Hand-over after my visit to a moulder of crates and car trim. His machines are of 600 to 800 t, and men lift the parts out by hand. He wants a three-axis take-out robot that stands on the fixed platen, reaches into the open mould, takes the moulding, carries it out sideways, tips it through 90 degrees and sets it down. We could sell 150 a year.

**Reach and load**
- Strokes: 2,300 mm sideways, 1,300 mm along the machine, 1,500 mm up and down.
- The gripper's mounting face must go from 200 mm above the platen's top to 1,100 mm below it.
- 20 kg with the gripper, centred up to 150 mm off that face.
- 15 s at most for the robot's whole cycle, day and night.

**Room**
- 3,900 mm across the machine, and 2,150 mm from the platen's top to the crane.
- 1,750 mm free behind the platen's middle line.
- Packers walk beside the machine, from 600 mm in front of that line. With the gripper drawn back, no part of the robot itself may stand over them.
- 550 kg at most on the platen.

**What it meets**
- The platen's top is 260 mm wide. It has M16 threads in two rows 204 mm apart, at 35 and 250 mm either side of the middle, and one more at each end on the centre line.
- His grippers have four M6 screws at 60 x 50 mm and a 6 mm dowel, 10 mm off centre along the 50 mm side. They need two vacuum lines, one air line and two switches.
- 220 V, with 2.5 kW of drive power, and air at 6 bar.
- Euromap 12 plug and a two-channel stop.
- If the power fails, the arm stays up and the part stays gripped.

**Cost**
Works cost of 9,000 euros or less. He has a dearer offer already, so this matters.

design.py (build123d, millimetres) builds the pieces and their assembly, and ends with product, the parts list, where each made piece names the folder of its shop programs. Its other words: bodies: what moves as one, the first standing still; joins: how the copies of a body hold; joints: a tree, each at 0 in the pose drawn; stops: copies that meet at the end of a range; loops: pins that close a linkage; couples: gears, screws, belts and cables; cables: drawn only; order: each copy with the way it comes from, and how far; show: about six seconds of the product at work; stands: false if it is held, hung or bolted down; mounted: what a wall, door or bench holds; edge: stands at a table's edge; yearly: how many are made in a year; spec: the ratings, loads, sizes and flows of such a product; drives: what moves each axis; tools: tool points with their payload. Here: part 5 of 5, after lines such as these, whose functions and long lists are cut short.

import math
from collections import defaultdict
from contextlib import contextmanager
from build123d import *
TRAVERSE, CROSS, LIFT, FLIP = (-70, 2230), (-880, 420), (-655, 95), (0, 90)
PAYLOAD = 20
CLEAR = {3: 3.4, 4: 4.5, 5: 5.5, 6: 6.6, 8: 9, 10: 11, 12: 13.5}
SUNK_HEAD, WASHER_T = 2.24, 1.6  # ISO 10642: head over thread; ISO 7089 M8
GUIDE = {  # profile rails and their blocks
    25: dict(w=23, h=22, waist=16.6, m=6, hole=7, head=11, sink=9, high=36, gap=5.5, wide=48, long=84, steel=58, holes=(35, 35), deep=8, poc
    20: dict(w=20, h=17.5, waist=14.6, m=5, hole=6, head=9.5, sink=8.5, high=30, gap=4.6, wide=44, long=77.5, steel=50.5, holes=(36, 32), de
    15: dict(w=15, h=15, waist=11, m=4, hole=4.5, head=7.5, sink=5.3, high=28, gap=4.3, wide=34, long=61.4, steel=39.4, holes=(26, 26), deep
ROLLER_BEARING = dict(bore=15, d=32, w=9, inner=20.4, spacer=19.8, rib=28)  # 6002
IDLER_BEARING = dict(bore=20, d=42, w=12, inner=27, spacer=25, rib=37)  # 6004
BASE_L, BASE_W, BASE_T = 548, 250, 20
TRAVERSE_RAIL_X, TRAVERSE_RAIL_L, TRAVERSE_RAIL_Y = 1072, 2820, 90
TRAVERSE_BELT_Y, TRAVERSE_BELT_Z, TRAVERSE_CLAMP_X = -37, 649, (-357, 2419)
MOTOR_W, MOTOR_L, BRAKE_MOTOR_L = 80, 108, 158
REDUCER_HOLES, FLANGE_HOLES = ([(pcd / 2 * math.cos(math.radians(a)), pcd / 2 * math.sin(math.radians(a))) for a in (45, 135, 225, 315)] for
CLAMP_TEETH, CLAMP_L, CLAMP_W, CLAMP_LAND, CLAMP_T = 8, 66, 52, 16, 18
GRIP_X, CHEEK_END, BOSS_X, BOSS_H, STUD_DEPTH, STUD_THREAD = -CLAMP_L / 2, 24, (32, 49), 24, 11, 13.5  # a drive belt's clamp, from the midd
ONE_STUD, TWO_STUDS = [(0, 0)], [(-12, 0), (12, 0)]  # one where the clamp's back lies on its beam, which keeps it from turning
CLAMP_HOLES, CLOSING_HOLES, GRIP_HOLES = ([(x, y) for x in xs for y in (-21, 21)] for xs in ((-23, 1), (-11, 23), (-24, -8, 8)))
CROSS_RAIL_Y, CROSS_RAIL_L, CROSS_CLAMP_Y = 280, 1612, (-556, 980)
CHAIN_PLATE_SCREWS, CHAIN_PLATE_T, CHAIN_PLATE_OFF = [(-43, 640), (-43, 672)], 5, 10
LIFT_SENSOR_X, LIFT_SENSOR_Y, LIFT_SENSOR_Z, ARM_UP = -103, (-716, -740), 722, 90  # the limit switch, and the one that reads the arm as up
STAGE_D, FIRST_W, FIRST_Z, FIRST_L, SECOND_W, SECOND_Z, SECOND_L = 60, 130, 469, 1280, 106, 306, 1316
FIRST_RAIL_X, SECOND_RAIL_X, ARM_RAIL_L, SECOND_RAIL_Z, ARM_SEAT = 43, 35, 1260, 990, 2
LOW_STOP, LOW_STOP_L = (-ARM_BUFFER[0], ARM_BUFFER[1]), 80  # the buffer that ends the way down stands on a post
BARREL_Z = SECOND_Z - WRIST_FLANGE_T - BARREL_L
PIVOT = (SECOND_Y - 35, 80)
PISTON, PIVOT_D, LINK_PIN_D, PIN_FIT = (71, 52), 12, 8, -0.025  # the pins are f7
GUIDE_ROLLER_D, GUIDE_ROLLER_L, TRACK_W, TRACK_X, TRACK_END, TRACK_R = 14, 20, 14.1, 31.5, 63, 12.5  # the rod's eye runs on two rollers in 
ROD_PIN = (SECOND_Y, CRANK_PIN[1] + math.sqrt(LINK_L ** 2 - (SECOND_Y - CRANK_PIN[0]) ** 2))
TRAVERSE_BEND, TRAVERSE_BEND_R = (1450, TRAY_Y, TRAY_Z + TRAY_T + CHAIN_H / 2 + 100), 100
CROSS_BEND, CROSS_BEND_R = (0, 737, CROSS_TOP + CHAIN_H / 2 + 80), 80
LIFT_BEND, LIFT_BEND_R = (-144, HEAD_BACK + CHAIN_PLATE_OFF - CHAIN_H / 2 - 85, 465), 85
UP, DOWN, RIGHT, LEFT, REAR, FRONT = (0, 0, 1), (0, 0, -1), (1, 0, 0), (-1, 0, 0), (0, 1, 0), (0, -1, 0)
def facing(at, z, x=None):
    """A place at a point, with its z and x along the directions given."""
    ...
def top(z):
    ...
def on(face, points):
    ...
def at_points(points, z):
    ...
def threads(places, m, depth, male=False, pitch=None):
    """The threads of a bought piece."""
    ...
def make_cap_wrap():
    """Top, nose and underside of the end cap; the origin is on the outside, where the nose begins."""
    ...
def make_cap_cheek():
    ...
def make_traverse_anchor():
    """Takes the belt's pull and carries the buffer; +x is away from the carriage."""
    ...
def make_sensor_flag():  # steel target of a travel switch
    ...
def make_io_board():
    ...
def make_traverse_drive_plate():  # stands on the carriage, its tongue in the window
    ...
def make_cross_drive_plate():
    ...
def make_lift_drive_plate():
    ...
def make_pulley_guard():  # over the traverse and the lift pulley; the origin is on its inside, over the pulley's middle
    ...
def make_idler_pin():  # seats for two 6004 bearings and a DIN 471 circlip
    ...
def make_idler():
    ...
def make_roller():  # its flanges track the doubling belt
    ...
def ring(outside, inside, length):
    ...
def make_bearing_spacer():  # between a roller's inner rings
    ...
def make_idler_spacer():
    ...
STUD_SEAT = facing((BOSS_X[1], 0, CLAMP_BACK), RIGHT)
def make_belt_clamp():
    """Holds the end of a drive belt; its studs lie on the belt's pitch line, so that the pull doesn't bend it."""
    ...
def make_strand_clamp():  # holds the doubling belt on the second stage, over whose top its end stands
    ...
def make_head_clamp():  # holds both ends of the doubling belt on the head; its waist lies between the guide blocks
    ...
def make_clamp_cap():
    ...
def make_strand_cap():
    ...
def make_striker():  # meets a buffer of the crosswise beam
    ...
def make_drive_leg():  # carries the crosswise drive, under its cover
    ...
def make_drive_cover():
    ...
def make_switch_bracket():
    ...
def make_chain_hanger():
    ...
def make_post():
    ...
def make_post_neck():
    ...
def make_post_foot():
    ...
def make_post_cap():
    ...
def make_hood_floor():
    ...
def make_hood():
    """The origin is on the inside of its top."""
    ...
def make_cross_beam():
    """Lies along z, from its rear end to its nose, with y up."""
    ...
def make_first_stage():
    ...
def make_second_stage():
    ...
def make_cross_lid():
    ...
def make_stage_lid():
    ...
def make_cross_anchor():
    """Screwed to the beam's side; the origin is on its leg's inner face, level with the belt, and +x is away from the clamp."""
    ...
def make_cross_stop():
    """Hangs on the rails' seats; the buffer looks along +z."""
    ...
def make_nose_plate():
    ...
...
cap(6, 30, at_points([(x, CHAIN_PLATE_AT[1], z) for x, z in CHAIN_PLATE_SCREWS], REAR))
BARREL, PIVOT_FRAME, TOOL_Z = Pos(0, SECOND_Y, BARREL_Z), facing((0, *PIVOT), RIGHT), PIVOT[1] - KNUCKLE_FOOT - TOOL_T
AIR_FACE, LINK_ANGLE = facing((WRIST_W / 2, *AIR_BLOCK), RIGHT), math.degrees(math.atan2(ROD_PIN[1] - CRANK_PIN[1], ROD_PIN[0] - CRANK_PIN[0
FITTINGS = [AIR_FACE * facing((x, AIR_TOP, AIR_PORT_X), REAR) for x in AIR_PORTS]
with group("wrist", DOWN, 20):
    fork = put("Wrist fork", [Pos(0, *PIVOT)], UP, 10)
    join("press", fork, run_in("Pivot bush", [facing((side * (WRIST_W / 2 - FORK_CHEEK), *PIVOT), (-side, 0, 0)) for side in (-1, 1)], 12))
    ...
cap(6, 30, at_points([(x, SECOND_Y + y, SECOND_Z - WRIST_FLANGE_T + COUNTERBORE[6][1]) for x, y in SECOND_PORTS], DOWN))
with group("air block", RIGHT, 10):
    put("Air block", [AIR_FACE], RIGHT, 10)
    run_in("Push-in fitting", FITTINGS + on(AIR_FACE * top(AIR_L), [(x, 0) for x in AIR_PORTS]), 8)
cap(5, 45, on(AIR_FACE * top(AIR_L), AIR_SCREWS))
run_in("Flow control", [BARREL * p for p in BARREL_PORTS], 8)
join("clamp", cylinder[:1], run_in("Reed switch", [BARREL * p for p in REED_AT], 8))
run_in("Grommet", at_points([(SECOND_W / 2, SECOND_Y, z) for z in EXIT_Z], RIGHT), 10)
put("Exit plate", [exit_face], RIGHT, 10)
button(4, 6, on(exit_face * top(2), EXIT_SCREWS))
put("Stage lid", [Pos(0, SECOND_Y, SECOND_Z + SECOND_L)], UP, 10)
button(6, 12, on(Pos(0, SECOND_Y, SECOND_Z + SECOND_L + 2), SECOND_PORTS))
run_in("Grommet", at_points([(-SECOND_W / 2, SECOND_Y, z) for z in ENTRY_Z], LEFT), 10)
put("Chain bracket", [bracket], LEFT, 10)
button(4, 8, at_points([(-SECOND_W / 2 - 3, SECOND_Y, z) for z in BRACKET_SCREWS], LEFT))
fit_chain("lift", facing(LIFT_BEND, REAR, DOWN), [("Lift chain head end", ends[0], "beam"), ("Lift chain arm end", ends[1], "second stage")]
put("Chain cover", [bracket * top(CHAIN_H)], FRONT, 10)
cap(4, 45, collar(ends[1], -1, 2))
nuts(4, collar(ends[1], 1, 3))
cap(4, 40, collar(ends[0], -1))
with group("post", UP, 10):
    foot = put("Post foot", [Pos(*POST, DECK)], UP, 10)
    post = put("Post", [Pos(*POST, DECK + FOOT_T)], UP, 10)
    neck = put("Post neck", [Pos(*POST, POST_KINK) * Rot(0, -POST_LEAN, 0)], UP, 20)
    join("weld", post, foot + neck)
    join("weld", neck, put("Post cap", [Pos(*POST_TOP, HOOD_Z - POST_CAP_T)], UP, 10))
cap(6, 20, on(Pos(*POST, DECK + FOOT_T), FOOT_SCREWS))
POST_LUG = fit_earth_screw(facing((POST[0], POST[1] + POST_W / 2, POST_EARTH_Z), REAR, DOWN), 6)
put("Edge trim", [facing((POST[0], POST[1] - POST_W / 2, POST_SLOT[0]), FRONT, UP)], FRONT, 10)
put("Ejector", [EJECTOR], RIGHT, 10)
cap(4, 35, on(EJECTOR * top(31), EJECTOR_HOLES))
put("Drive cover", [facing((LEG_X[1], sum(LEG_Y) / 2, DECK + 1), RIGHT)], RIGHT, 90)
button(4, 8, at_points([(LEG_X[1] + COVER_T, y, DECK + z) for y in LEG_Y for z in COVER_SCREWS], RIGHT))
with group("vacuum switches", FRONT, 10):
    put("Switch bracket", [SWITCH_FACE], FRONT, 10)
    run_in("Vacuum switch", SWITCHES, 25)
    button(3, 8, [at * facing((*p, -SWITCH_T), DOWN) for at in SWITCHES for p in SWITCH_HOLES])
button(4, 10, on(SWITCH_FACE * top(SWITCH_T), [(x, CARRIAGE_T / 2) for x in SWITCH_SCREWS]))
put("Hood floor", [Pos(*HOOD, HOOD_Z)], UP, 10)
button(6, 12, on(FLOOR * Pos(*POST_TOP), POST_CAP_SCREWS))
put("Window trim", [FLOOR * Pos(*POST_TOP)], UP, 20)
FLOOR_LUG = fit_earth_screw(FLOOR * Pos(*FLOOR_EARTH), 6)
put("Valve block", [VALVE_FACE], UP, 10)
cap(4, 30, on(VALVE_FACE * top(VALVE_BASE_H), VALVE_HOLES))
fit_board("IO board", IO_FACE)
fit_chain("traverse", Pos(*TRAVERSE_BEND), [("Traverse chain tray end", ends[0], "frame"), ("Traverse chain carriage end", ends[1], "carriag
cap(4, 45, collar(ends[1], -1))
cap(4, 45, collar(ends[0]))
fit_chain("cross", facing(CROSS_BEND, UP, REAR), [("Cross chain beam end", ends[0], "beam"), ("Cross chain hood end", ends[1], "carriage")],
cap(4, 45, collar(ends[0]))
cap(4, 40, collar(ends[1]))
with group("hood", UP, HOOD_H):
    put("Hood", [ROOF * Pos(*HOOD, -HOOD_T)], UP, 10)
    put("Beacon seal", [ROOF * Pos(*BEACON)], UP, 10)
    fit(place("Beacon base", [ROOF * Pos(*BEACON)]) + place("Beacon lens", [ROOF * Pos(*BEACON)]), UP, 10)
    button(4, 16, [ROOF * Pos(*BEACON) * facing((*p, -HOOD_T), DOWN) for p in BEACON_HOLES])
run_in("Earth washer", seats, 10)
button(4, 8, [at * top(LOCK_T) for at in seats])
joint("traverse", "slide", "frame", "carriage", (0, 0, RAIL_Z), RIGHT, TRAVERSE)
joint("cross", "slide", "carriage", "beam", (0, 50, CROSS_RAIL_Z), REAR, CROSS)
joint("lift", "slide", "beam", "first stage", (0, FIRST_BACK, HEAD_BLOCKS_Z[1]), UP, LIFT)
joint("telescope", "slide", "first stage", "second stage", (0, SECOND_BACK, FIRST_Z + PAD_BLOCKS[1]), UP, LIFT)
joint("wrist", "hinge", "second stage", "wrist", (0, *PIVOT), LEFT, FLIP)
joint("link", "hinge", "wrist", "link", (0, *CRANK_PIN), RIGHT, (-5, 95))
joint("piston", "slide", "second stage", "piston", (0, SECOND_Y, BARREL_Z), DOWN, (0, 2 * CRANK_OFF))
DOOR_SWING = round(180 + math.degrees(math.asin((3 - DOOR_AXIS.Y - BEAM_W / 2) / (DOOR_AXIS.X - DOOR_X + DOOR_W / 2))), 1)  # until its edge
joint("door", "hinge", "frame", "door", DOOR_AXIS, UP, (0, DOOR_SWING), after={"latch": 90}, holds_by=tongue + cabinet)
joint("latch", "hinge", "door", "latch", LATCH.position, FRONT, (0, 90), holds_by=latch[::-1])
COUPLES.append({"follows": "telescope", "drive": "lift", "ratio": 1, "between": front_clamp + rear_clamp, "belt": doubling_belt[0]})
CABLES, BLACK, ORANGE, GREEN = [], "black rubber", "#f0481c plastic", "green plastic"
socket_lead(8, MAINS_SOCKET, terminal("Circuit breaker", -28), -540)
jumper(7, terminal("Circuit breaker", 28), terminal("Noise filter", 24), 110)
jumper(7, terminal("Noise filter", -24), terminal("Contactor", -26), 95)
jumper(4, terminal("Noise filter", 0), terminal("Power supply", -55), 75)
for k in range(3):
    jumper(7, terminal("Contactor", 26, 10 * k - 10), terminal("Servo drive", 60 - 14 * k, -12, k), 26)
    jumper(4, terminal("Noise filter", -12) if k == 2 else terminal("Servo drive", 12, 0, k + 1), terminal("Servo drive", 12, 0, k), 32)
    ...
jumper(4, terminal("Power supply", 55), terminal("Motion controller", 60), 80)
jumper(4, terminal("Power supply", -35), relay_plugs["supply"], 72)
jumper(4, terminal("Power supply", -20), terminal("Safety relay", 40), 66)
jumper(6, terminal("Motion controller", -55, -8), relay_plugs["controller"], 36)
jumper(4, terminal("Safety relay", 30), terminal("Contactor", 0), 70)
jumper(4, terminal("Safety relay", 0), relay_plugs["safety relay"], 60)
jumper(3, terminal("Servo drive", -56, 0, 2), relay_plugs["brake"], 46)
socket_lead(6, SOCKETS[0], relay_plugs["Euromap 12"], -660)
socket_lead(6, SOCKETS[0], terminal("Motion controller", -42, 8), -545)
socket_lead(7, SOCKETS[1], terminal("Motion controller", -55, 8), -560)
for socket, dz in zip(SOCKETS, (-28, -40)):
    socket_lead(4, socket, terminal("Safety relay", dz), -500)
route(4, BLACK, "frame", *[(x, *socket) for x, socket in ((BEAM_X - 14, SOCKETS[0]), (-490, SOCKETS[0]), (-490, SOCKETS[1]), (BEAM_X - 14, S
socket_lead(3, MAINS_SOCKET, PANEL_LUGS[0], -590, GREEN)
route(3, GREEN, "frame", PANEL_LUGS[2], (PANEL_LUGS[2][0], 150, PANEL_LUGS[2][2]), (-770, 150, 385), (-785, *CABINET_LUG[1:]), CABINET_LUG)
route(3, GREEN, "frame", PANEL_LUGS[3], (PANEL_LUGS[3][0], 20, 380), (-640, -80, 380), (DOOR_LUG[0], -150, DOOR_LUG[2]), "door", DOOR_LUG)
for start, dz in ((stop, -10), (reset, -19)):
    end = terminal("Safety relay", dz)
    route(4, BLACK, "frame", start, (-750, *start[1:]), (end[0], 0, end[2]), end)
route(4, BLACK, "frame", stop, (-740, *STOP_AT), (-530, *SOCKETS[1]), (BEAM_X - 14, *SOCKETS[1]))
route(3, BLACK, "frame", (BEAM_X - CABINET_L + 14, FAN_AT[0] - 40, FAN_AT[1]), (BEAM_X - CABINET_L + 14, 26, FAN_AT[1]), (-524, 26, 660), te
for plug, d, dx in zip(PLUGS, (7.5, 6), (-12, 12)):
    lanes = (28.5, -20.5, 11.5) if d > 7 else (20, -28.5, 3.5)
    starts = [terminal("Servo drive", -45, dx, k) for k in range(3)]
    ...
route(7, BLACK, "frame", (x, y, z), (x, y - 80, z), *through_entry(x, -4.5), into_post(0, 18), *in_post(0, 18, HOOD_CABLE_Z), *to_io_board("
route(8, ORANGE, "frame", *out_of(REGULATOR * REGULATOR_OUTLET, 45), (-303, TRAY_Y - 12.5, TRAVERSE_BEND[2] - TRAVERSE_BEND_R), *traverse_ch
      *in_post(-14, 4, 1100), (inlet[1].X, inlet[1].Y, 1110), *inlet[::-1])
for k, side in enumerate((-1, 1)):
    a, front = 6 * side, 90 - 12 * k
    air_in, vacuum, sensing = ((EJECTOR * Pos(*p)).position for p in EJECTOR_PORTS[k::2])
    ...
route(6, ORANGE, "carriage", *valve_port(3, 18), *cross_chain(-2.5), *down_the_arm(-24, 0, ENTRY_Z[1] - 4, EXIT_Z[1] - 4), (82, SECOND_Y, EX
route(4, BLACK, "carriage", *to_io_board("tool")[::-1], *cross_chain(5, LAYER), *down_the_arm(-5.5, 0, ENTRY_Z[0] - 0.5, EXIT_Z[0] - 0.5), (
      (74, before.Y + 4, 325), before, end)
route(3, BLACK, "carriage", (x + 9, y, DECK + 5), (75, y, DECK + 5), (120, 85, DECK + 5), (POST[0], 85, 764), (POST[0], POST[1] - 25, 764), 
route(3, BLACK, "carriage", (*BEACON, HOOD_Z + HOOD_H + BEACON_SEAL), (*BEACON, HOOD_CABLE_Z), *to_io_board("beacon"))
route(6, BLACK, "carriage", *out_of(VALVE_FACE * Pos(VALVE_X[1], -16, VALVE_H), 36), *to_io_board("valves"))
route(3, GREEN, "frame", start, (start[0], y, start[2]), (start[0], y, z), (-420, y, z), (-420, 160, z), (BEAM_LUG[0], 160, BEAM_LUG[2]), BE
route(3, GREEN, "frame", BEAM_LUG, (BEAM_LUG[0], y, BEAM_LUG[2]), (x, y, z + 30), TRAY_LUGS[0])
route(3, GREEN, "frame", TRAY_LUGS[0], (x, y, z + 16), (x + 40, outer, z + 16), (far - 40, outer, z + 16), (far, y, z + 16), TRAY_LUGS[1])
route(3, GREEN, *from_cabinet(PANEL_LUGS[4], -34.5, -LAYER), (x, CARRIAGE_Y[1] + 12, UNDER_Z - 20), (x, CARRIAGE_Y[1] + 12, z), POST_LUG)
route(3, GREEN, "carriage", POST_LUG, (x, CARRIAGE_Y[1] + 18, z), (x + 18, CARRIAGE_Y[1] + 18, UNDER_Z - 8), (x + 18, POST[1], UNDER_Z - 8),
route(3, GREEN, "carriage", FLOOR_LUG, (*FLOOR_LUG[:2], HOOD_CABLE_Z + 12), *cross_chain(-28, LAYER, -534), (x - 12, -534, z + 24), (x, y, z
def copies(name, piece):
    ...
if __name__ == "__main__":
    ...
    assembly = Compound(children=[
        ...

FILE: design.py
        *copies("Drive leg", make_drive_leg()),  # Drive leg
        *copies("Block 25", make_block(25)),  # Block 25
        *copies("End caps 25", make_block_caps(25)),  # End caps 25
        *copies("Seals 25", make_block_seals(25)),  # Seals 25
        *copies("Grease nipple", make_grease_nipple()),  # Grease nipple
        *copies("Traverse drive plate", make_traverse_drive_plate()),  # Traverse drive plate
        *copies("Travel reducer output", make_reducer_output()),  # Travel reducer output
        *copies("Travel reducer input", make_reducer_input()),  # Travel reducer input
        *copies("Travel reducer case", make_reducer_case()),  # Travel reducer case
        *copies("Key", make_key()),  # Key
        *copies("Pulley", make_pulley()),  # Pulley
        *copies("Idler pin", make_idler_pin()),  # Idler pin
        *copies("Idler", make_idler()),  # Idler
        *copies("Idler outer ring", make_outer_ring(IDLER_BEARING)),  # Idler outer ring
        *copies("Idler inner ring", make_inner_ring(IDLER_BEARING)),  # Idler inner ring
        *copies("Idler spacer", make_idler_spacer()),  # Idler spacer
        *copies("Roller", make_roller()),  # Roller
        *copies("Bearing outer ring", make_outer_ring(ROLLER_BEARING)),  # Bearing outer ring
        *copies("Bearing inner ring", make_inner_ring(ROLLER_BEARING)),  # Bearing inner ring
        *copies("Bearing spacer", make_bearing_spacer()),  # Bearing spacer
        *copies("Circlip", make_circlip()),  # Circlip
        *copies("Travel motor", make_motor(MOTOR_L)),  # Travel motor
        *copies("Travel rotor", make_rotor()),  # Travel rotor
        *copies("Striker", make_striker()),  # Striker
        *copies("Cross drive plate", make_cross_drive_plate()),  # Cross drive plate
        *copies("Chain hanger", make_chain_hanger()),  # Chain hanger
        *copies("Sensor flag", make_sensor_flag()),  # Sensor flag
        *copies("Traverse anchor", make_traverse_anchor()),  # Traverse anchor
        *copies("Belt clamp", make_belt_clamp()),  # Belt clamp
        *copies("Nut M8", make_nut(8)),  # Nut M8
        *copies("Washer M8", ring(16, 8.4, WASHER_T)),  # Washer M8
        *copies("Traverse belt", make_belt(*TRAVERSE_CLAMP_X)),  # Traverse belt
        *copies("Belt bight", make_bight()),  # Belt bight
        *copies("Clamp cap", make_clamp_cap()),  # Clamp cap
        *copies("Traverse buffer", make_buffer(20, 20)),  # Traverse buffer
        *copies("Pulley guard", make_pulley_guard()),  # Pulley guard
        *copies("Cap wrap", make_cap_wrap()),  # Cap wrap
        *copies("Cap cheek", make_cap_cheek()),  # Cap cheek
        *copies("Cross beam", make_cross_beam()),  # Cross beam
        *copies("Cross rail", make_rail(25, CROSS_RAIL_L)),  # Cross rail
        *copies("Nose plate", make_nose_plate()),  # Nose plate
        *copies("Cross lid", make_cross_lid()),  # Cross lid
        *copies("Cross stop", make_cross_stop()),  # Cross stop
        *copies("Cross buffer", make_buffer(25, 20)),  # Cross buffer
        *copies("Cross anchor", make_cross_anchor()),  # Cross anchor
        *copies("Cross belt", make_belt(*CROSS_CLAMP_Y)),  # Cross belt
        *copies("First stage", make_first_stage()),  # First stage
        *copies("First rail", make_rail(20, ARM_RAIL_L)),  # First rail
        *copies("Block pad", make_block_pad()),  # Block pad
        *copies("Block 15", make_block(15)),  # Block 15
        *copies("End caps 15", make_block_caps(15)),  # End caps 15
        *copies("Seals 15", make_block_seals(15)),  # Seals 15
        *copies("Head plate", make_head_plate()),  # Head plate
        *copies("Block 20", make_block(20)),  # Block 20
        *copies("End caps 20", make_block_caps(20)),  # End caps 20
        *copies("Seals 20", make_block_seals(20)),  # Seals 20
        *copies("Head clamp", make_head_clamp()),  # Head clamp
        *copies("Strand cap", make_strand_cap()),  # Strand cap
        *copies("Second stage", make_second_stage()),  # Second stage
        *copies("Second rail", make_rail(15, ARM_RAIL_L)),  # Second rail
        *copies("Strand clamp", make_strand_clamp()),  # Strand clamp
        *copies("Stage end", make_stage_end()),  # Stage end
        *copies("Roller cheek", make_roller_cheek()),  # Roller cheek
        *copies("Roller collar", make_roller_collar()),  # Roller collar
        *copies("Roller axle", make_roller_axle()),  # Roller axle
        *copies("Arm buffer", make_buffer(20, 20)),  # Arm buffer
        *copies("Buffer post", make_standoff(6, 10, LOW_STOP_L, 10)),  # Buffer post
        *copies("Doubling belt", make_doubling_belt()),  # Doubling belt
        *copies("Lift drive plate", make_lift_drive_plate()),  # Lift drive plate
        *copies("Lift reducer output", make_reducer_output()),  # Lift reducer output
        *copies("Lift reducer input", make_reducer_input()),  # Lift reducer input
        *copies("Lift reducer case", make_reducer_case()),  # Lift reducer case
        *copies("Lift motor", make_motor(BRAKE_MOTOR_L)),  # Lift motor
        *copies("Lift rotor", make_rotor()),  # Lift rotor
        *copies("Chain plate", make_chain_plate()),  # Chain plate
        *copies("Plate spacer", ring(15, CLEAR[6], CHAIN_PLATE_OFF)),  # Plate spacer
        *copies("Lift belt", make_belt(*LIFT_CLAMP_Z)),  # Lift belt
        *copies("Wrist cylinder", make_barrel()),  # Wrist cylinder
        *copies("Wrist piston", make_piston()),  # Wrist piston
        *copies("Wrist flange", make_wrist_flange()),  # Wrist flange
        *copies("Eye bolt", make_eye_bolt()),  # Eye bolt
        *copies("Wrapped bush", make_wrapped_bush()),  # Wrapped bush
        *copies("Nut M10", make_nut(10)),  # Nut M10
        *copies("Wrist fork", make_wrist_fork()),  # Wrist fork
        *copies("Pivot bush", make_flanged_bush()),  # Pivot bush
        *copies("Knuckle", make_knuckle()),  # Knuckle
        *copies("Pivot pin", make_pivot_pin()),  # Pivot pin
        *copies("Link", make_link()),  # Link
        *copies("Link pin", make_link_pin()),  # Link pin
        *copies("Guide pin", make_dowel(LINK_PIN_D + PIN_FIT, 2 * TRACK_X - 1)),  # Guide pin
        *copies("Guide roller", ring(GUIDE_ROLLER_D, LINK_PIN_D + 0.03, GUIDE_ROLLER_L)),  # Guide roller
        *copies("E-clip", make_e_clip()),  # E-clip
        *copies("Nut M6", make_nut(6)),  # Nut M6
        *copies("Stop screw", make_stop_screw()),  # Stop screw
        *copies("Tool plate", make_tool_plate()),  # Tool plate
        *copies("Air block", make_air_block()),  # Air block
        *copies("Push-in fitting", make_fitting()),  # Push-in fitting
        *copies("Flow control", make_throttle()),  # Flow control
        *copies("Reed switch", make_reed_switch()),  # Reed switch
        *copies("Tool socket", make_tool_socket()),  # Tool socket
        *copies("Grommet", make_grommet()),  # Grommet
        *copies("Exit plate", make_exit_plate()),  # Exit plate
        *copies("Stage lid", make_stage_lid()),  # Stage lid
        *copies("Chain bracket", make_chain_bracket()),  # Chain bracket
        *copies("Lift chain head end", make_chain_end(100)),  # Lift chain head end
        *copies("Lift chain arm end", make_chain_end(366)),  # Lift chain arm end
        *copies("Lift chain bend", make_chain_bend(LIFT_BEND_R, 800, 100)),  # Lift chain bend
        *copies("Chain cover", make_chain_cover()),  # Chain cover
        *copies("Post foot", make_post_foot()),  # Post foot
        *copies("Post", make_post()),  # Post
        *copies("Post neck", make_post_neck()),  # Post neck
        *copies("Post cap", make_post_cap()),  # Post cap
        *copies("Edge trim", make_edge_trim()),  # Edge trim
        *copies("Window trim", make_window_trim()),  # Window trim
        *copies("Ejector", make_ejector()),  # Ejector
        *copies("Drive cover", make_drive_cover()),  # Drive cover
        *copies("Switch bracket", make_switch_bracket()),  # Switch bracket
        *copies("Vacuum switch", make_vacuum_switch()),  # Vacuum switch
        *copies("Hood floor", make_hood_floor()),  # Hood floor
        *copies("Valve block", make_valve_block()),  # Valve block
        *copies("IO board", make_io_board()),  # IO board
        *copies("Traverse chain tray end", make_chain_end(1220)),  # Traverse chain tray end
        *copies("Traverse chain carriage end", make_chain_end(55)),  # Traverse chain carriage end
        *copies("Traverse chain bend", make_chain_bend(TRAVERSE_BEND_R, 1210, 1215)),  # Traverse chain bend
        *copies("Cross chain beam end", make_chain_end(1016)),  # Cross chain beam end
        *copies("Cross chain hood end", make_chain_end(110)),  # Cross chain hood end
        *copies("Cross chain bend", make_chain_bend(CROSS_BEND_R, 687, 411)),  # Cross chain bend
        *copies("Hood", make_hood()),  # Hood
        *copies("Beacon seal", make_beacon_seal()),  # Beacon seal
        *copies("Beacon base", make_beacon_base()),  # Beacon base
        *copies("Beacon lens", make_beacon_lens()),  # Beacon lens
        *copies("Button screw M3x6", make_button_screw(3, 6)),  # Button screw M3x6
        *copies("Button screw M3x8", make_button_screw(3, 8)),  # Button screw M3x8
        *copies("Button screw M4x6", make_button_screw(4, 6)),  # Button screw M4x6
        *copies("Button screw M4x8", make_button_screw(4, 8)),  # Button screw M4x8
        *copies("Button screw M4x10", make_button_screw(4, 10)),  # Button screw M4x10
        *copies("Button screw M4x16", make_button_screw(4, 16)),  # Button screw M4x16
        *copies("Button screw M4x35", make_button_screw(4, 35)),  # Button screw M4x35
        *copies("Button screw M5x8", make_button_screw(5, 8)),  # Button screw M5x8
        *copies("Button screw M5x10", make_button_screw(5, 10)),  # Button screw M5x10
        *copies("Button screw M5x12", make_button_screw(5, 12)),  # Button screw M5x12
        *copies("Button screw M6x12", make_button_screw(6, 12)),  # Button screw M6x12
        *copies("Cap screw M3x25", make_cap_screw(3, 25)),  # Cap screw M3x25
        *copies("Cap screw M4x8", make_cap_screw(4, 8)),  # Cap screw M4x8
        *copies("Cap screw M4x10", make_cap_screw(4, 10)),  # Cap screw M4x10
        *copies("Cap screw M4x12", make_cap_screw(4, 12)),  # Cap screw M4x12
        *copies("Cap screw M4x20", make_cap_screw(4, 20)),  # Cap screw M4x20
        *copies("Cap screw M4x25", make_cap_screw(4, 25)),  # Cap screw M4x25
        *copies("Cap screw M4x30", make_cap_screw(4, 30)),  # Cap screw M4x30
        *copies("Cap screw M4x35", make_cap_screw(4, 35)),  # Cap screw M4x35
        *copies("Cap screw M4x40", make_cap_screw(4, 40)),  # Cap screw M4x40
        *copies("Cap screw M4x45", make_cap_screw(4, 45)),  # Cap screw M4x45
        *copies("Cap screw M5x12", make_cap_screw(5, 12)),  # Cap screw M5x12
        *copies("Cap screw M5x16", make_cap_screw(5, 16)),  # Cap screw M5x16
        *copies("Cap screw M5x20", make_cap_screw(5, 20)),  # Cap screw M5x20
        *copies("Cap screw M5x25", make_cap_screw(5, 25)),  # Cap screw M5x25
        *copies("Cap screw M5x45", make_cap_screw(5, 45)),  # Cap screw M5x45
        *copies("Cap screw M6x10", make_cap_screw(6, 10)),  # Cap screw M6x10
        *copies("Cap screw M6x16", make_cap_screw(6, 16)),  # Cap screw M6x16
        *copies("Cap screw M6x20", make_cap_screw(6, 20)),  # Cap screw M6x20
        *copies("Cap screw M6x25", make_cap_screw(6, 25)),  # Cap screw M6x25
        *copies("Cap screw M6x30", make_cap_screw(6, 30)),  # Cap screw M6x30
        *copies("Cap screw M6x35", make_cap_screw(6, 35)),  # Cap screw M6x35
        *copies("Cap screw M6x150", make_cap_screw(6, 150)),  # Cap screw M6x150
        *copies("Cap screw M8x16", make_cap_screw(8, 16)),  # Cap screw M8x16
        *copies("Cap screw M8x25", make_cap_screw(8, 25)),  # Cap screw M8x25
        *copies("Cap screw M8x30", make_cap_screw(8, 30)),  # Cap screw M8x30
        *copies("Cap screw M8x35", make_cap_screw(8, 35)),  # Cap screw M8x35
        *copies("Cap screw M8x40", make_cap_screw(8, 40)),  # Cap screw M8x40
        *copies("Cap screw M8x45", make_cap_screw(8, 45)),  # Cap screw M8x45
        *copies("Cap screw M12x30", make_cap_screw(12, 30)),  # Cap screw M12x30
        *copies("Cap screw M12x35", make_cap_screw(12, 35)),  # Cap screw M12x35
        *copies("Sunk screw M4x16", make_sunk_screw(4, 16)),  # Sunk screw M4x16
        *copies("Sunk screw M6x20", make_sunk_screw(6, 20)),  # Sunk screw M6x20
        *copies("Set screw M4x4", make_set_screw(4, 4)),  # Set screw M4x4
        *copies("Set screw M5x8", make_set_screw(5, 8)),  # Set screw M5x8
        *copies("Stud M8x55", make_stud(8, 55)),  # Stud M8x55
        *copies("Stud M8x60", make_stud(8, 60)),  # Stud M8x60
        *copies("Stud M8x70", make_stud(8, 70)),  # Stud M8x70
        *copies("Dowel 5x16", make_dowel(5, 16)),  # Dowel 5x16
        *copies("Dowel 6x30", make_dowel(6, 30)),  # Dowel 6x30
        *copies("Dowel 8x40", make_dowel(8, 40)),  # Dowel 8x40
        *copies("Dowel 10x50", make_dowel(10, 50)),  # Dowel 10x50
    ])

# ================================================================ product
WHITE, ANODISED, BLACKENED, BRIGHT, PLASTIC = "#ececec paint", "#1a1a1c anodised aluminium", "blackened steel", "aluminium", "black plastic"
STEEL, SHEET, ALUMINIUM, EXTRUSION, SHAFT_STEEL = "mild steel S235", "steel DC01", "aluminium 6061-T6", "aluminium 6063-T6", "steel C45"


def made(material, finish, *names, **more):
    return {name: {"folder": name.lower().replace(" ", "_"), "material": material, "finish": finish} | more for name in names}


def bought(what, material, finish, grams, tapped=None, **more):
    return {"bought": what, "material": material, "finish": finish, "grams": grams} | ({"threads": tapped} if tapped else {}) | more


def stud(m, length, pitch=None):
    return threads([Pos()], m, length, male=True, pitch=pitch)


def guide_pieces(size, rating):
    g, what = GUIDE[size], f"ball carriage for profile rail {size}, {rating} kN"
    return {f"Block {size}": bought(what, "bearing steel 100Cr6", "#2c2c2e paint", round(0.88 * g["grams"]), threads(block_threads(size), g["m"], g["deep"])),
            f"End caps {size}": bought(what, "acetal (POM)", "#10a878 plastic", round(0.045 * g["grams"])),
            f"Seals {size}": bought(what, "acetal (POM)", "#e01c24 plastic" if size == 25 else PLASTIC, round(0.018 * g["grams"], 1), threads([NIPPLE_SEAT] * (size == 25), *NIPPLE_THREAD)),
            **({"Grease nipple": bought(what, "brass", "nickel", 2.5, stud(*NIPPLE_THREAD))} if size == 25 else {})}


def rail_piece(size, length, finish):
    return bought(f"profile rail {size}, {length} long", "bearing steel 100Cr6", finish, round(GUIDE[size]["kg_m"] * length))


def drive_pieces(kind, motor, grams, ratio):
    reducer = f"planetary reducer 90, ratio {ratio}, shaft 22 for 3250 N radial"
    tapped = threads(on(top(REDUCER_Z), REDUCER_HOLES), 6, 14) + threads(at_points([(*p, MOTOR_Z) for p in FLANGE_HOLES], DOWN), 5, 13)
    return {f"{kind} motor": bought(motor, ALUMINIUM, "#161616 paint", grams), f"{kind} rotor": bought(motor, SHAFT_STEEL, "steel", 800),
            f"{kind} reducer case": bought(reducer, ALUMINIUM, BRIGHT, 1500, tapped), f"{kind} reducer output": bought(reducer, SHAFT_STEEL, "steel", 1420),
            f"{kind} reducer input": bought(reducer, SHAFT_STEEL, "steel", 320, threads([CLAMP_SCREW * top(-4.75)], 5, 12))}


def belt_piece(length):
    return bought("timing belt round-tooth 8 mm, 30 wide, high-flex steel cords, open", "rubber", "black rubber", round(0.16 * length), flexible=True)


def chain_pieces(axis, **lengths):
    return {f"{axis} chain {name.replace('_', ' ')}": bought(f"drag chain 25 x 68, closed, {axis.lower()} axis", "PA6", "#1c1c1c plastic", round(0.62 * length)) for name, length in lengths.items()}


CYLINDER, BEACON_LAMP = "flat air cylinder, oval piston equal to bore 63, stroke 60, cushioned", "LED beacon 70, red, 24 V 2 W"
STOP_BUTTON, RESET_BUTTON = "latching stop button, mushroom head 40, four NC contacts", "flush push button 22, one NO contact"
HINGE, CAM_LATCH = "corner hinge for cabinets, 48 high", "quarter-turn cam latch for a square key, hole 22, with stops and a friction spring"
STANDARDS = {"Cap screw": "ISO4762", "Button screw": "ISO7380", "Sunk screw": "ISO10642", "Set screw": "ISO4026", "Stud": "ROD", "Dowel": "ISO2338"}
SIGNAL_SOCKET, POWER_SOCKET = "circular socket M30, 32 poles, with cap", "circular socket M20, 3 poles, 250 V 20 A, with cap"
product = {
    "name": "Three-axis take-out robot with telescopic arm",
    "yearly": 150,
    "pieces": {
        **made(STEEL, WHITE, "Base plate", "Pedestal side", "Web", "Mid web", "Tip web", "Rib", "Top flange", "Beam end plate", "Tray bracket", "Post", "Post neck", "Post foot", "Post cap", "Hood floor", "Cabinet wall", "Nut strip", "Rail pad"),
        **made("structural steel S355", WHITE, "Traverse beam"),
        **made(SHEET, "#ff6428 paint", "Cap wrap", "Cap cheek"),
        **made(SHEET, WHITE, "Chain tray", "Cabinet wrap", "Pulley guard", "Cabinet end", "Cabinet roof", "Door", "Drive cover", "Hood", "Cross lid", "Stage lid", "Exit plate"),
        **made(STEEL, "zinc steel", "Panel", "Switch bracket", "Cam strip"),
        **made("aluminium 5052-H32", WHITE, "Chain bracket", "Chain cover"),
        **made(STEEL, BLACKENED, "Clamp cap", "Strand cap", "Sensor flag", "Chain plate"),
        **made(EXTRUSION, WHITE, "Cross beam", "First stage", "Second stage"),
        **made(ALUMINIUM, ANODISED, "Carriage plate", "Traverse anchor", "Cross anchor", "Cross stop", "Striker", "Strand clamp", "Head clamp", "Chain hanger", "Traverse drive plate", "Lift drive plate"),
        **made(ALUMINIUM, ANODISED, "Belt clamp", threads=threads(on(STUD_SEAT, ONE_STUD + TWO_STUDS), 8, STUD_THREAD) + threads(on(top(CLAMP_T), GRIP_HOLES), 5, 11)),
        **made(ALUMINIUM, WHITE, "Cross drive plate", "Drive leg", "Nose plate", "Head plate"),
        **made(ALUMINIUM, BRIGHT, "Block pad", "Stage end", "Roller cheek", "Wrist flange", "Knuckle", "Tool plate", "Air block", "Idler", "Idler spacer", "Roller", "Bearing spacer", "Roller collar"),
        **made(ALUMINIUM, "#1d2a36 anodised aluminium", "Wrist fork", threads=[thread for depth, places in FORK_TAPS.items() for thread in threads(places, 6, depth)]),
        **made(SHAFT_STEEL, BLACKENED, "Idler pin", "Roller axle", "Link"),
        **made("FR4", "green plastic", "Relay board", "IO board"),
        **{name: {"bought": f"{standard} {name.split()[-1]}", "finish": BLACKENED} for kind, standard in STANDARDS.items() for name in PLACES if name.startswith(kind)},
        "Stop screw": {"bought": "ISO4017 M6x25"}, "Nut M4": {"bought": "ISO4032 M4"}, "Washer M8": {"bought": "ISO7089 M8", "finish": BLACKENED},
        "Nut M6": {"bought": "ISO4032 M6"}, "Nut M8": {"bought": "ISO4032 M8", "finish": BLACKENED}, "Nut M10": {"bought": "ISO4035 M10"},
        "Pivot pin": bought("hardened hinge pin 12 f7 x 80, with a flat for a set screw", "bearing steel 100Cr6", "steel", 70), "E-clip": {"bought": "DIN6799 7"},
        "Link pin": bought("hardened hinge pin 8 f7 x 27, grooved at both ends", "bearing steel 100Cr6", "steel", 10.4),
        "Guide pin": bought("hardened hinge pin 8 f7 x 62, plain", "bearing steel 100Cr6", "steel", 24),
        "Guide roller": bought("sintered bush 8 x 14 x 20", "sintered bronze", "bronze", 14),
        "Plate spacer": bought("spacer 6.6 x 15 x 10", ALUMINIUM, BRIGHT, 3.9),
        "Bearing inner ring": {"bought": "BEARING 6002"}, "Bearing outer ring": {"bought": "BEARING 6002"},
        "Idler inner ring": {"bought": "BEARING 6004"}, "Idler outer ring": {"bought": "BEARING 6004"},
        "Spring washer": bought("spring lock washer M12, DIN 127 B, 12.2 x 21.1 x 2.5", "spring steel", BLACKENED, 4),
        "Circlip": bought("shaft circlip DIN 471 20 x 1.2, groove 19 x 1.3", "spring steel", BLACKENED, 1.3),
        "Key": bought("parallel key 6 x 6 x 28 with round ends", SHAFT_STEEL, "steel", 7.5),
        "Pivot bush": bought("flanged sintered bush 12 x 18 x 12, flange 24 x 3", "sintered bronze", "bronze", 15),
        "Wrapped bush": bought("wrapped composite bush 8 x 10 x 12", STEEL, "steel", 2.5),
        "Eye bolt": bought("eye bolt DIN 444 B M10 x 40", STEEL, "zinc steel", 36, threads([facing((0, 40, 0), REAR)], 10, 26, male=True)),
        "Traverse buffer": bought("rubber buffer 20 x 20, stud M6", "rubber", "black rubber", 12, stud(6, 10)),
        "Arm buffer": bought("polyurethane buffer 20 x 20, stud M6", "TPU", "#c8cc88 plastic", 12, stud(6, 10)),
        "Cross buffer": bought("polyurethane buffer 25 x 20, stud M6", "TPU", "black rubber", 17, stud(6, 10)),
        "Panel standoff": bought("brass spacer M4 x 15, tapped through", "brass", "brass", 4.2, threads([top(15), facing((0, 0, 0), DOWN)], 4, 7.5)),
        "Board standoff": bought("hexagon standoff M3 x 10, male-female, 5.5 across flats, brass", "brass", "brass", 2.2, stud(3, 6) + threads([top(BOARD_LIFT)], 3, 6)),
        "Buffer post": bought("hexagon standoff M6 x 80, male-female, 10 across flats, steel", STEEL, "zinc steel", 54, stud(6, 10) + threads([top(LOW_STOP_L)], 6, 12)),
        **guide_pieces(25, 26.5), **guide_pieces(20, 17.8), **guide_pieces(15, 11.4),
        "Traverse rail": rail_piece(25, TRAVERSE_RAIL_L, "steel"), "Cross rail": rail_piece(25, CROSS_RAIL_L, "#3c3c3e paint"),
        "First rail": rail_piece(20, ARM_RAIL_L, "#4a4a4c paint"), "Second rail": rail_piece(15, ARM_RAIL_L, "#4a4a4c paint"),
        **drive_pieces("Travel", "AC servo motor 80, 220 V 750 W, 2.39 N m, 3000 rpm rated and 5000 at most, absolute encoder", 1700, 10),
        **drive_pieces("Lift", "AC servo motor 80, 220 V 1000 W, 3.18 N m, 3000 rpm rated and 5000 at most, absolute encoder, 24 V brake of 6 N m", 2800, 15),

        "Pulley": bought("timing pulley HTD 8M, 24 teeth, 30 mm belt, bore 22", ALUMINIUM, BRIGHT, 215, threads([p * top(4) for p in SET_SCREWS], 5, 12)),
        "Traverse belt": belt_piece(TRAVERSE_CLAMP_X[1] - TRAVERSE_CLAMP_X[0]), "Cross belt": belt_piece(CROSS_CLAMP_Y[1] - CROSS_CLAMP_Y[0]),
        "Lift belt": belt_piece(FIRST_L), "Belt bight": belt_piece(250),
        "Doubling belt": bought("timing belt HTD 5M, 30 wide, high-flex steel cords for back idlers from 50, open, 2905 long", "rubber", "black rubber", 350, flexible=True),
        **chain_pieces("Traverse", tray_end=1220, carriage_end=90, bend=2000), **chain_pieces("Cross", beam_end=1020, hood_end=145, bend=1000),
        **chain_pieces("Lift", head_end=135, arm_end=400, bend=850),
        "Wrist cylinder": bought(CYLINDER, ALUMINIUM, "#1d2a36 paint", 900, [thread for holes in BARREL_THREADS for thread in threads(*holes)]),
        "Wrist piston": bought(CYLINDER, SHAFT_STEEL, "steel", 480, threads([facing((0, 0, ROD_END - BARREL_Z), DOWN)], 10, 24)),
        "Reed switch": bought("reed switch for a cylinder's slot, with clip, 24 V", "PA6", PLASTIC, 1),
        "Tool socket": bought("sensor socket M12, 4 poles, 24 V, in a box with a cable", "PA6", PLASTIC, 16),
        "Push-in fitting": bought("push-in pneumatic fitting M6, 6 mm tube, straight, 10 bar", "brass", "nickel", 11, stud(6, 5)),
        "Flow control": bought("one-way flow control M5, 6 mm tube, elbow", "PA6", PLASTIC, 7, stud(5, 4)),
        "Ejector": bought("twin vacuum ejector, nozzles 1.5, with silencers", ALUMINIUM, BRIGHT, 280),
        "Vacuum switch": bought("digital vacuum switch, 24 V, 6 mm tube", "ABS", "white plastic", 45, threads(at_points([(*p, 0) for p in SWITCH_HOLES], DOWN), 3, 6)),
        "Valve block": bought("valve manifold with inlet check valve and pressure switch: a 5/3 valve with closed centre, a 3/2 valve with two coils and two 3/2 valves "
                              "that are open at rest, 24 V 2.5 W", ALUMINIUM, BRIGHT, 760),
        "Filter regulator": bought("air filter regulator with gauge, 10 bar", ALUMINIUM, BRIGHT, 420),
        "Home switch": bought("inductive proximity switch, 24 V 200 mA, 5 mm, with an NO and an NC output", "PA6", "#e8a020 plastic", 20),
        "Beacon base": bought(BEACON_LAMP, "ABS", "white plastic", 130, threads(BEACON_THREADS, 4, 12)),
        "Beacon seal": bought("foot ring 54 x 4 for a beacon", "PA6", PLASTIC, 9),
        "Beacon lens": bought(BEACON_LAMP, "PC", "#e8181c plastic", 28),
        "Servo drive": bought("AC servo drive, 220 V 1000 W, peak 18 A, with separate control supply, two-channel safe torque off, limit inputs, braking resistor and dynamic brake", "ABS", "#303034 plastic", 1300),
        "Motion controller": bought("motion controller, 3 axes, 24 V 8 W", "ABS", "grey plastic", 550),
        "Power supply": bought("enclosed power supply 24 V 120 W, 5 A", ALUMINIUM, BRIGHT, 450),
        "Noise filter": bought("mains filter 250 V 20 A", ALUMINIUM, BRIGHT, 240),
        "Circuit breaker": bought("circuit breaker, 2 poles, 230 V 16 A", "PA6", "white plastic", 220),
        "Contactor": bought("contactor 18 A, coil 24 V with suppressor, mirror contact", "PA6", "grey plastic", 380),
        "Safety relay": bought("safety relay 24 V 4 W, PL e, two channels, monitored reset, two prompt and two delayed force-guided contacts of 6 A", "PA6", "yellow plastic", 235),
        "Fan": bought("cabinet fan 80 x 25, 24 V 2.4 W", "PBT-GF30", PLASTIC, 74),
        "Stop button": bought(STOP_BUTTON, "PA6", "red plastic", 56, stud(22, 14, 1.5)),
        "Stop button nut": bought(STOP_BUTTON, "PA6", "grey plastic", 1.5, threads([top(5)], 22, 5, pitch=1.5)),
        "Reset button": bought(RESET_BUTTON, "PA6", "blue plastic", 30, stud(22, 14, 1.5)),
        "Reset button nut": bought(RESET_BUTTON, "PA6", "grey plastic", 1.5, threads([top(5)], 22, 5, pitch=1.5)),
        "Signal socket": bought(SIGNAL_SOCKET, "PA6", PLASTIC, 45, stud(30, 14, 2)), "Signal socket nut": bought(SIGNAL_SOCKET, "PA6", PLASTIC, 3, threads([top(5)], 30, 5, pitch=2)),
        "Mains socket": bought(POWER_SOCKET, "PA6", PLASTIC, 20, stud(20, 14, 1.5)), "Mains socket nut": bought(POWER_SOCKET, "PA6", PLASTIC, 1.5, threads([top(5)], 20, 5, pitch=1.5)),
        "Cable entry": bought("cable entry frame with grommet, 9 cables", "PA6", PLASTIC, 35),
        "Grommet": bought("rubber grommet for a 24 hole in 4 mm wall, bore 20", "rubber", "black rubber", 1.6),
        "Earth lug": bought("ring terminal M4 for a 2.5 mm2 earth wire, angled", "copper", "tin", 1.5),
        "Earth washer": bought("serrated lock washer DIN 6798 A 4.3", "spring steel", "zinc steel", 0.15),
        "Edge trim": bought("oval rubber grommet for a slot 100 x 32 in 4 mm wall", "rubber", "black rubber", 5),
        "Window trim": bought("rubber sleeve for a window 64 x 60", "rubber", "black rubber", 7),
        "Hinge door leaf": bought(HINGE, "zinc", "black paint", 35), "Hinge wall leaf": bought(HINGE, "zinc", "black paint", 45),
        "Latch case": bought(CAM_LATCH, "zinc", "black paint", 35, stud(22, 14, 1.5)), "Latch tongue": bought(CAM_LATCH, STEEL, "zinc steel", 21),
        "Latch spindle": bought(CAM_LATCH, "zinc", "black paint", 12, threads([facing((0, 0, TONGUE_Z + 0.2), DOWN)], 5, 10)),
        "Latch nut": bought(CAM_LATCH, STEEL, "zinc steel", 9, threads([top(5)], 22, 5, pitch=1.5))},
    "bodies": {"frame": BODIES["frame"], **BODIES},
    "joins": JOINS,
    "joints": sorted(JOINTS, key=lambda j: j["name"] not in ("traverse", "cross", "lift", "telescope", "wrist")),
    "stops": [{"joint": "wrist", "at": FLIP[1], "between": tool_plate + stop_screws[:1]}, {"joint": "door", "at": 0, "between": door + cabinet},
              {"joint": "door", "at": DOOR_SWING, "between": door + tube}],
    "loops": [{"between": ["link", "piston"], "at": [0, *ROD_PIN], "axis": list(RIGHT)}],
    "couples": COUPLES,
    # force = torque x ratio x 0.95 / pulley radius; the peak is three times that, but the lift's drive is limited to the 2700 N of the belt's teeth.
    # The speeds take 4060, 3130 and 4450 rpm. The wrist has 3110 mm2 at 0.6 MPa: 41 N m at 0, where the load hangs under the pivot, and 65 N m at 90.
    "drives": [{"joint": "traverse", "by": MOTORS["traverse"], "rated": 740, "peak": 2200, "speed": 1300},
               {"joint": "cross", "by": MOTORS["cross"], "rated": 740, "peak": 2200, "speed": 1000},
               {"joint": "lift", "by": MOTORS["lift"], "rated": 1460, "peak": 2700, "speed": 950, "brake": True},
               {"joint": "wrist", "by": cylinder, "rated": 41, "peak": 65, "speed": 150}],
    "tools": [{"on": tool_plate[0], "at": [0, PIVOT[0] + 15, TOOL_Z], "payload_kg": PAYLOAD}],
    "cables": CABLES,
    "order": ORDER,
    "show": [{"move": {"cross": -300}, "seconds": 0.5}, {"move": {"lift": -380}, "seconds": 0.8}, {"move": {"cross": -420}, "seconds": 0.3}, {"move": {"cross": -300}, "seconds": 0.3},
             {"move": {"lift": ARM_UP}, "seconds": 0.9}, {"move": {"traverse": 1800, "cross": 0}, "seconds": 2}, {"move": {"lift": -200, "wrist": 90}, "seconds": 0.7},
             {"move": {"lift": ARM_UP, "wrist": 0}, "seconds": 0.7}, {"move": {"traverse": 0}, "seconds": 2}, {"move": {"lift": 0}, "seconds": 0.3}],
    "spec": {"size": [3450, 2000, None], "grams": 470000, "volts": 220, "watts": 2500,
             "flows": [{"of": "air", "bar": 6, "in": list((FITTINGS[0] * top(FITTING_H - 2)).position), "out": list((AIR_FACE * Pos(AIR_PORTS[0], 0, AIR_L + FITTING_H - 2)).position), "bore": 2.5}]},
    "stands": False,
    "mounted": base,
    "edge": [0, -1, BASE_W / 2 + 5],
}
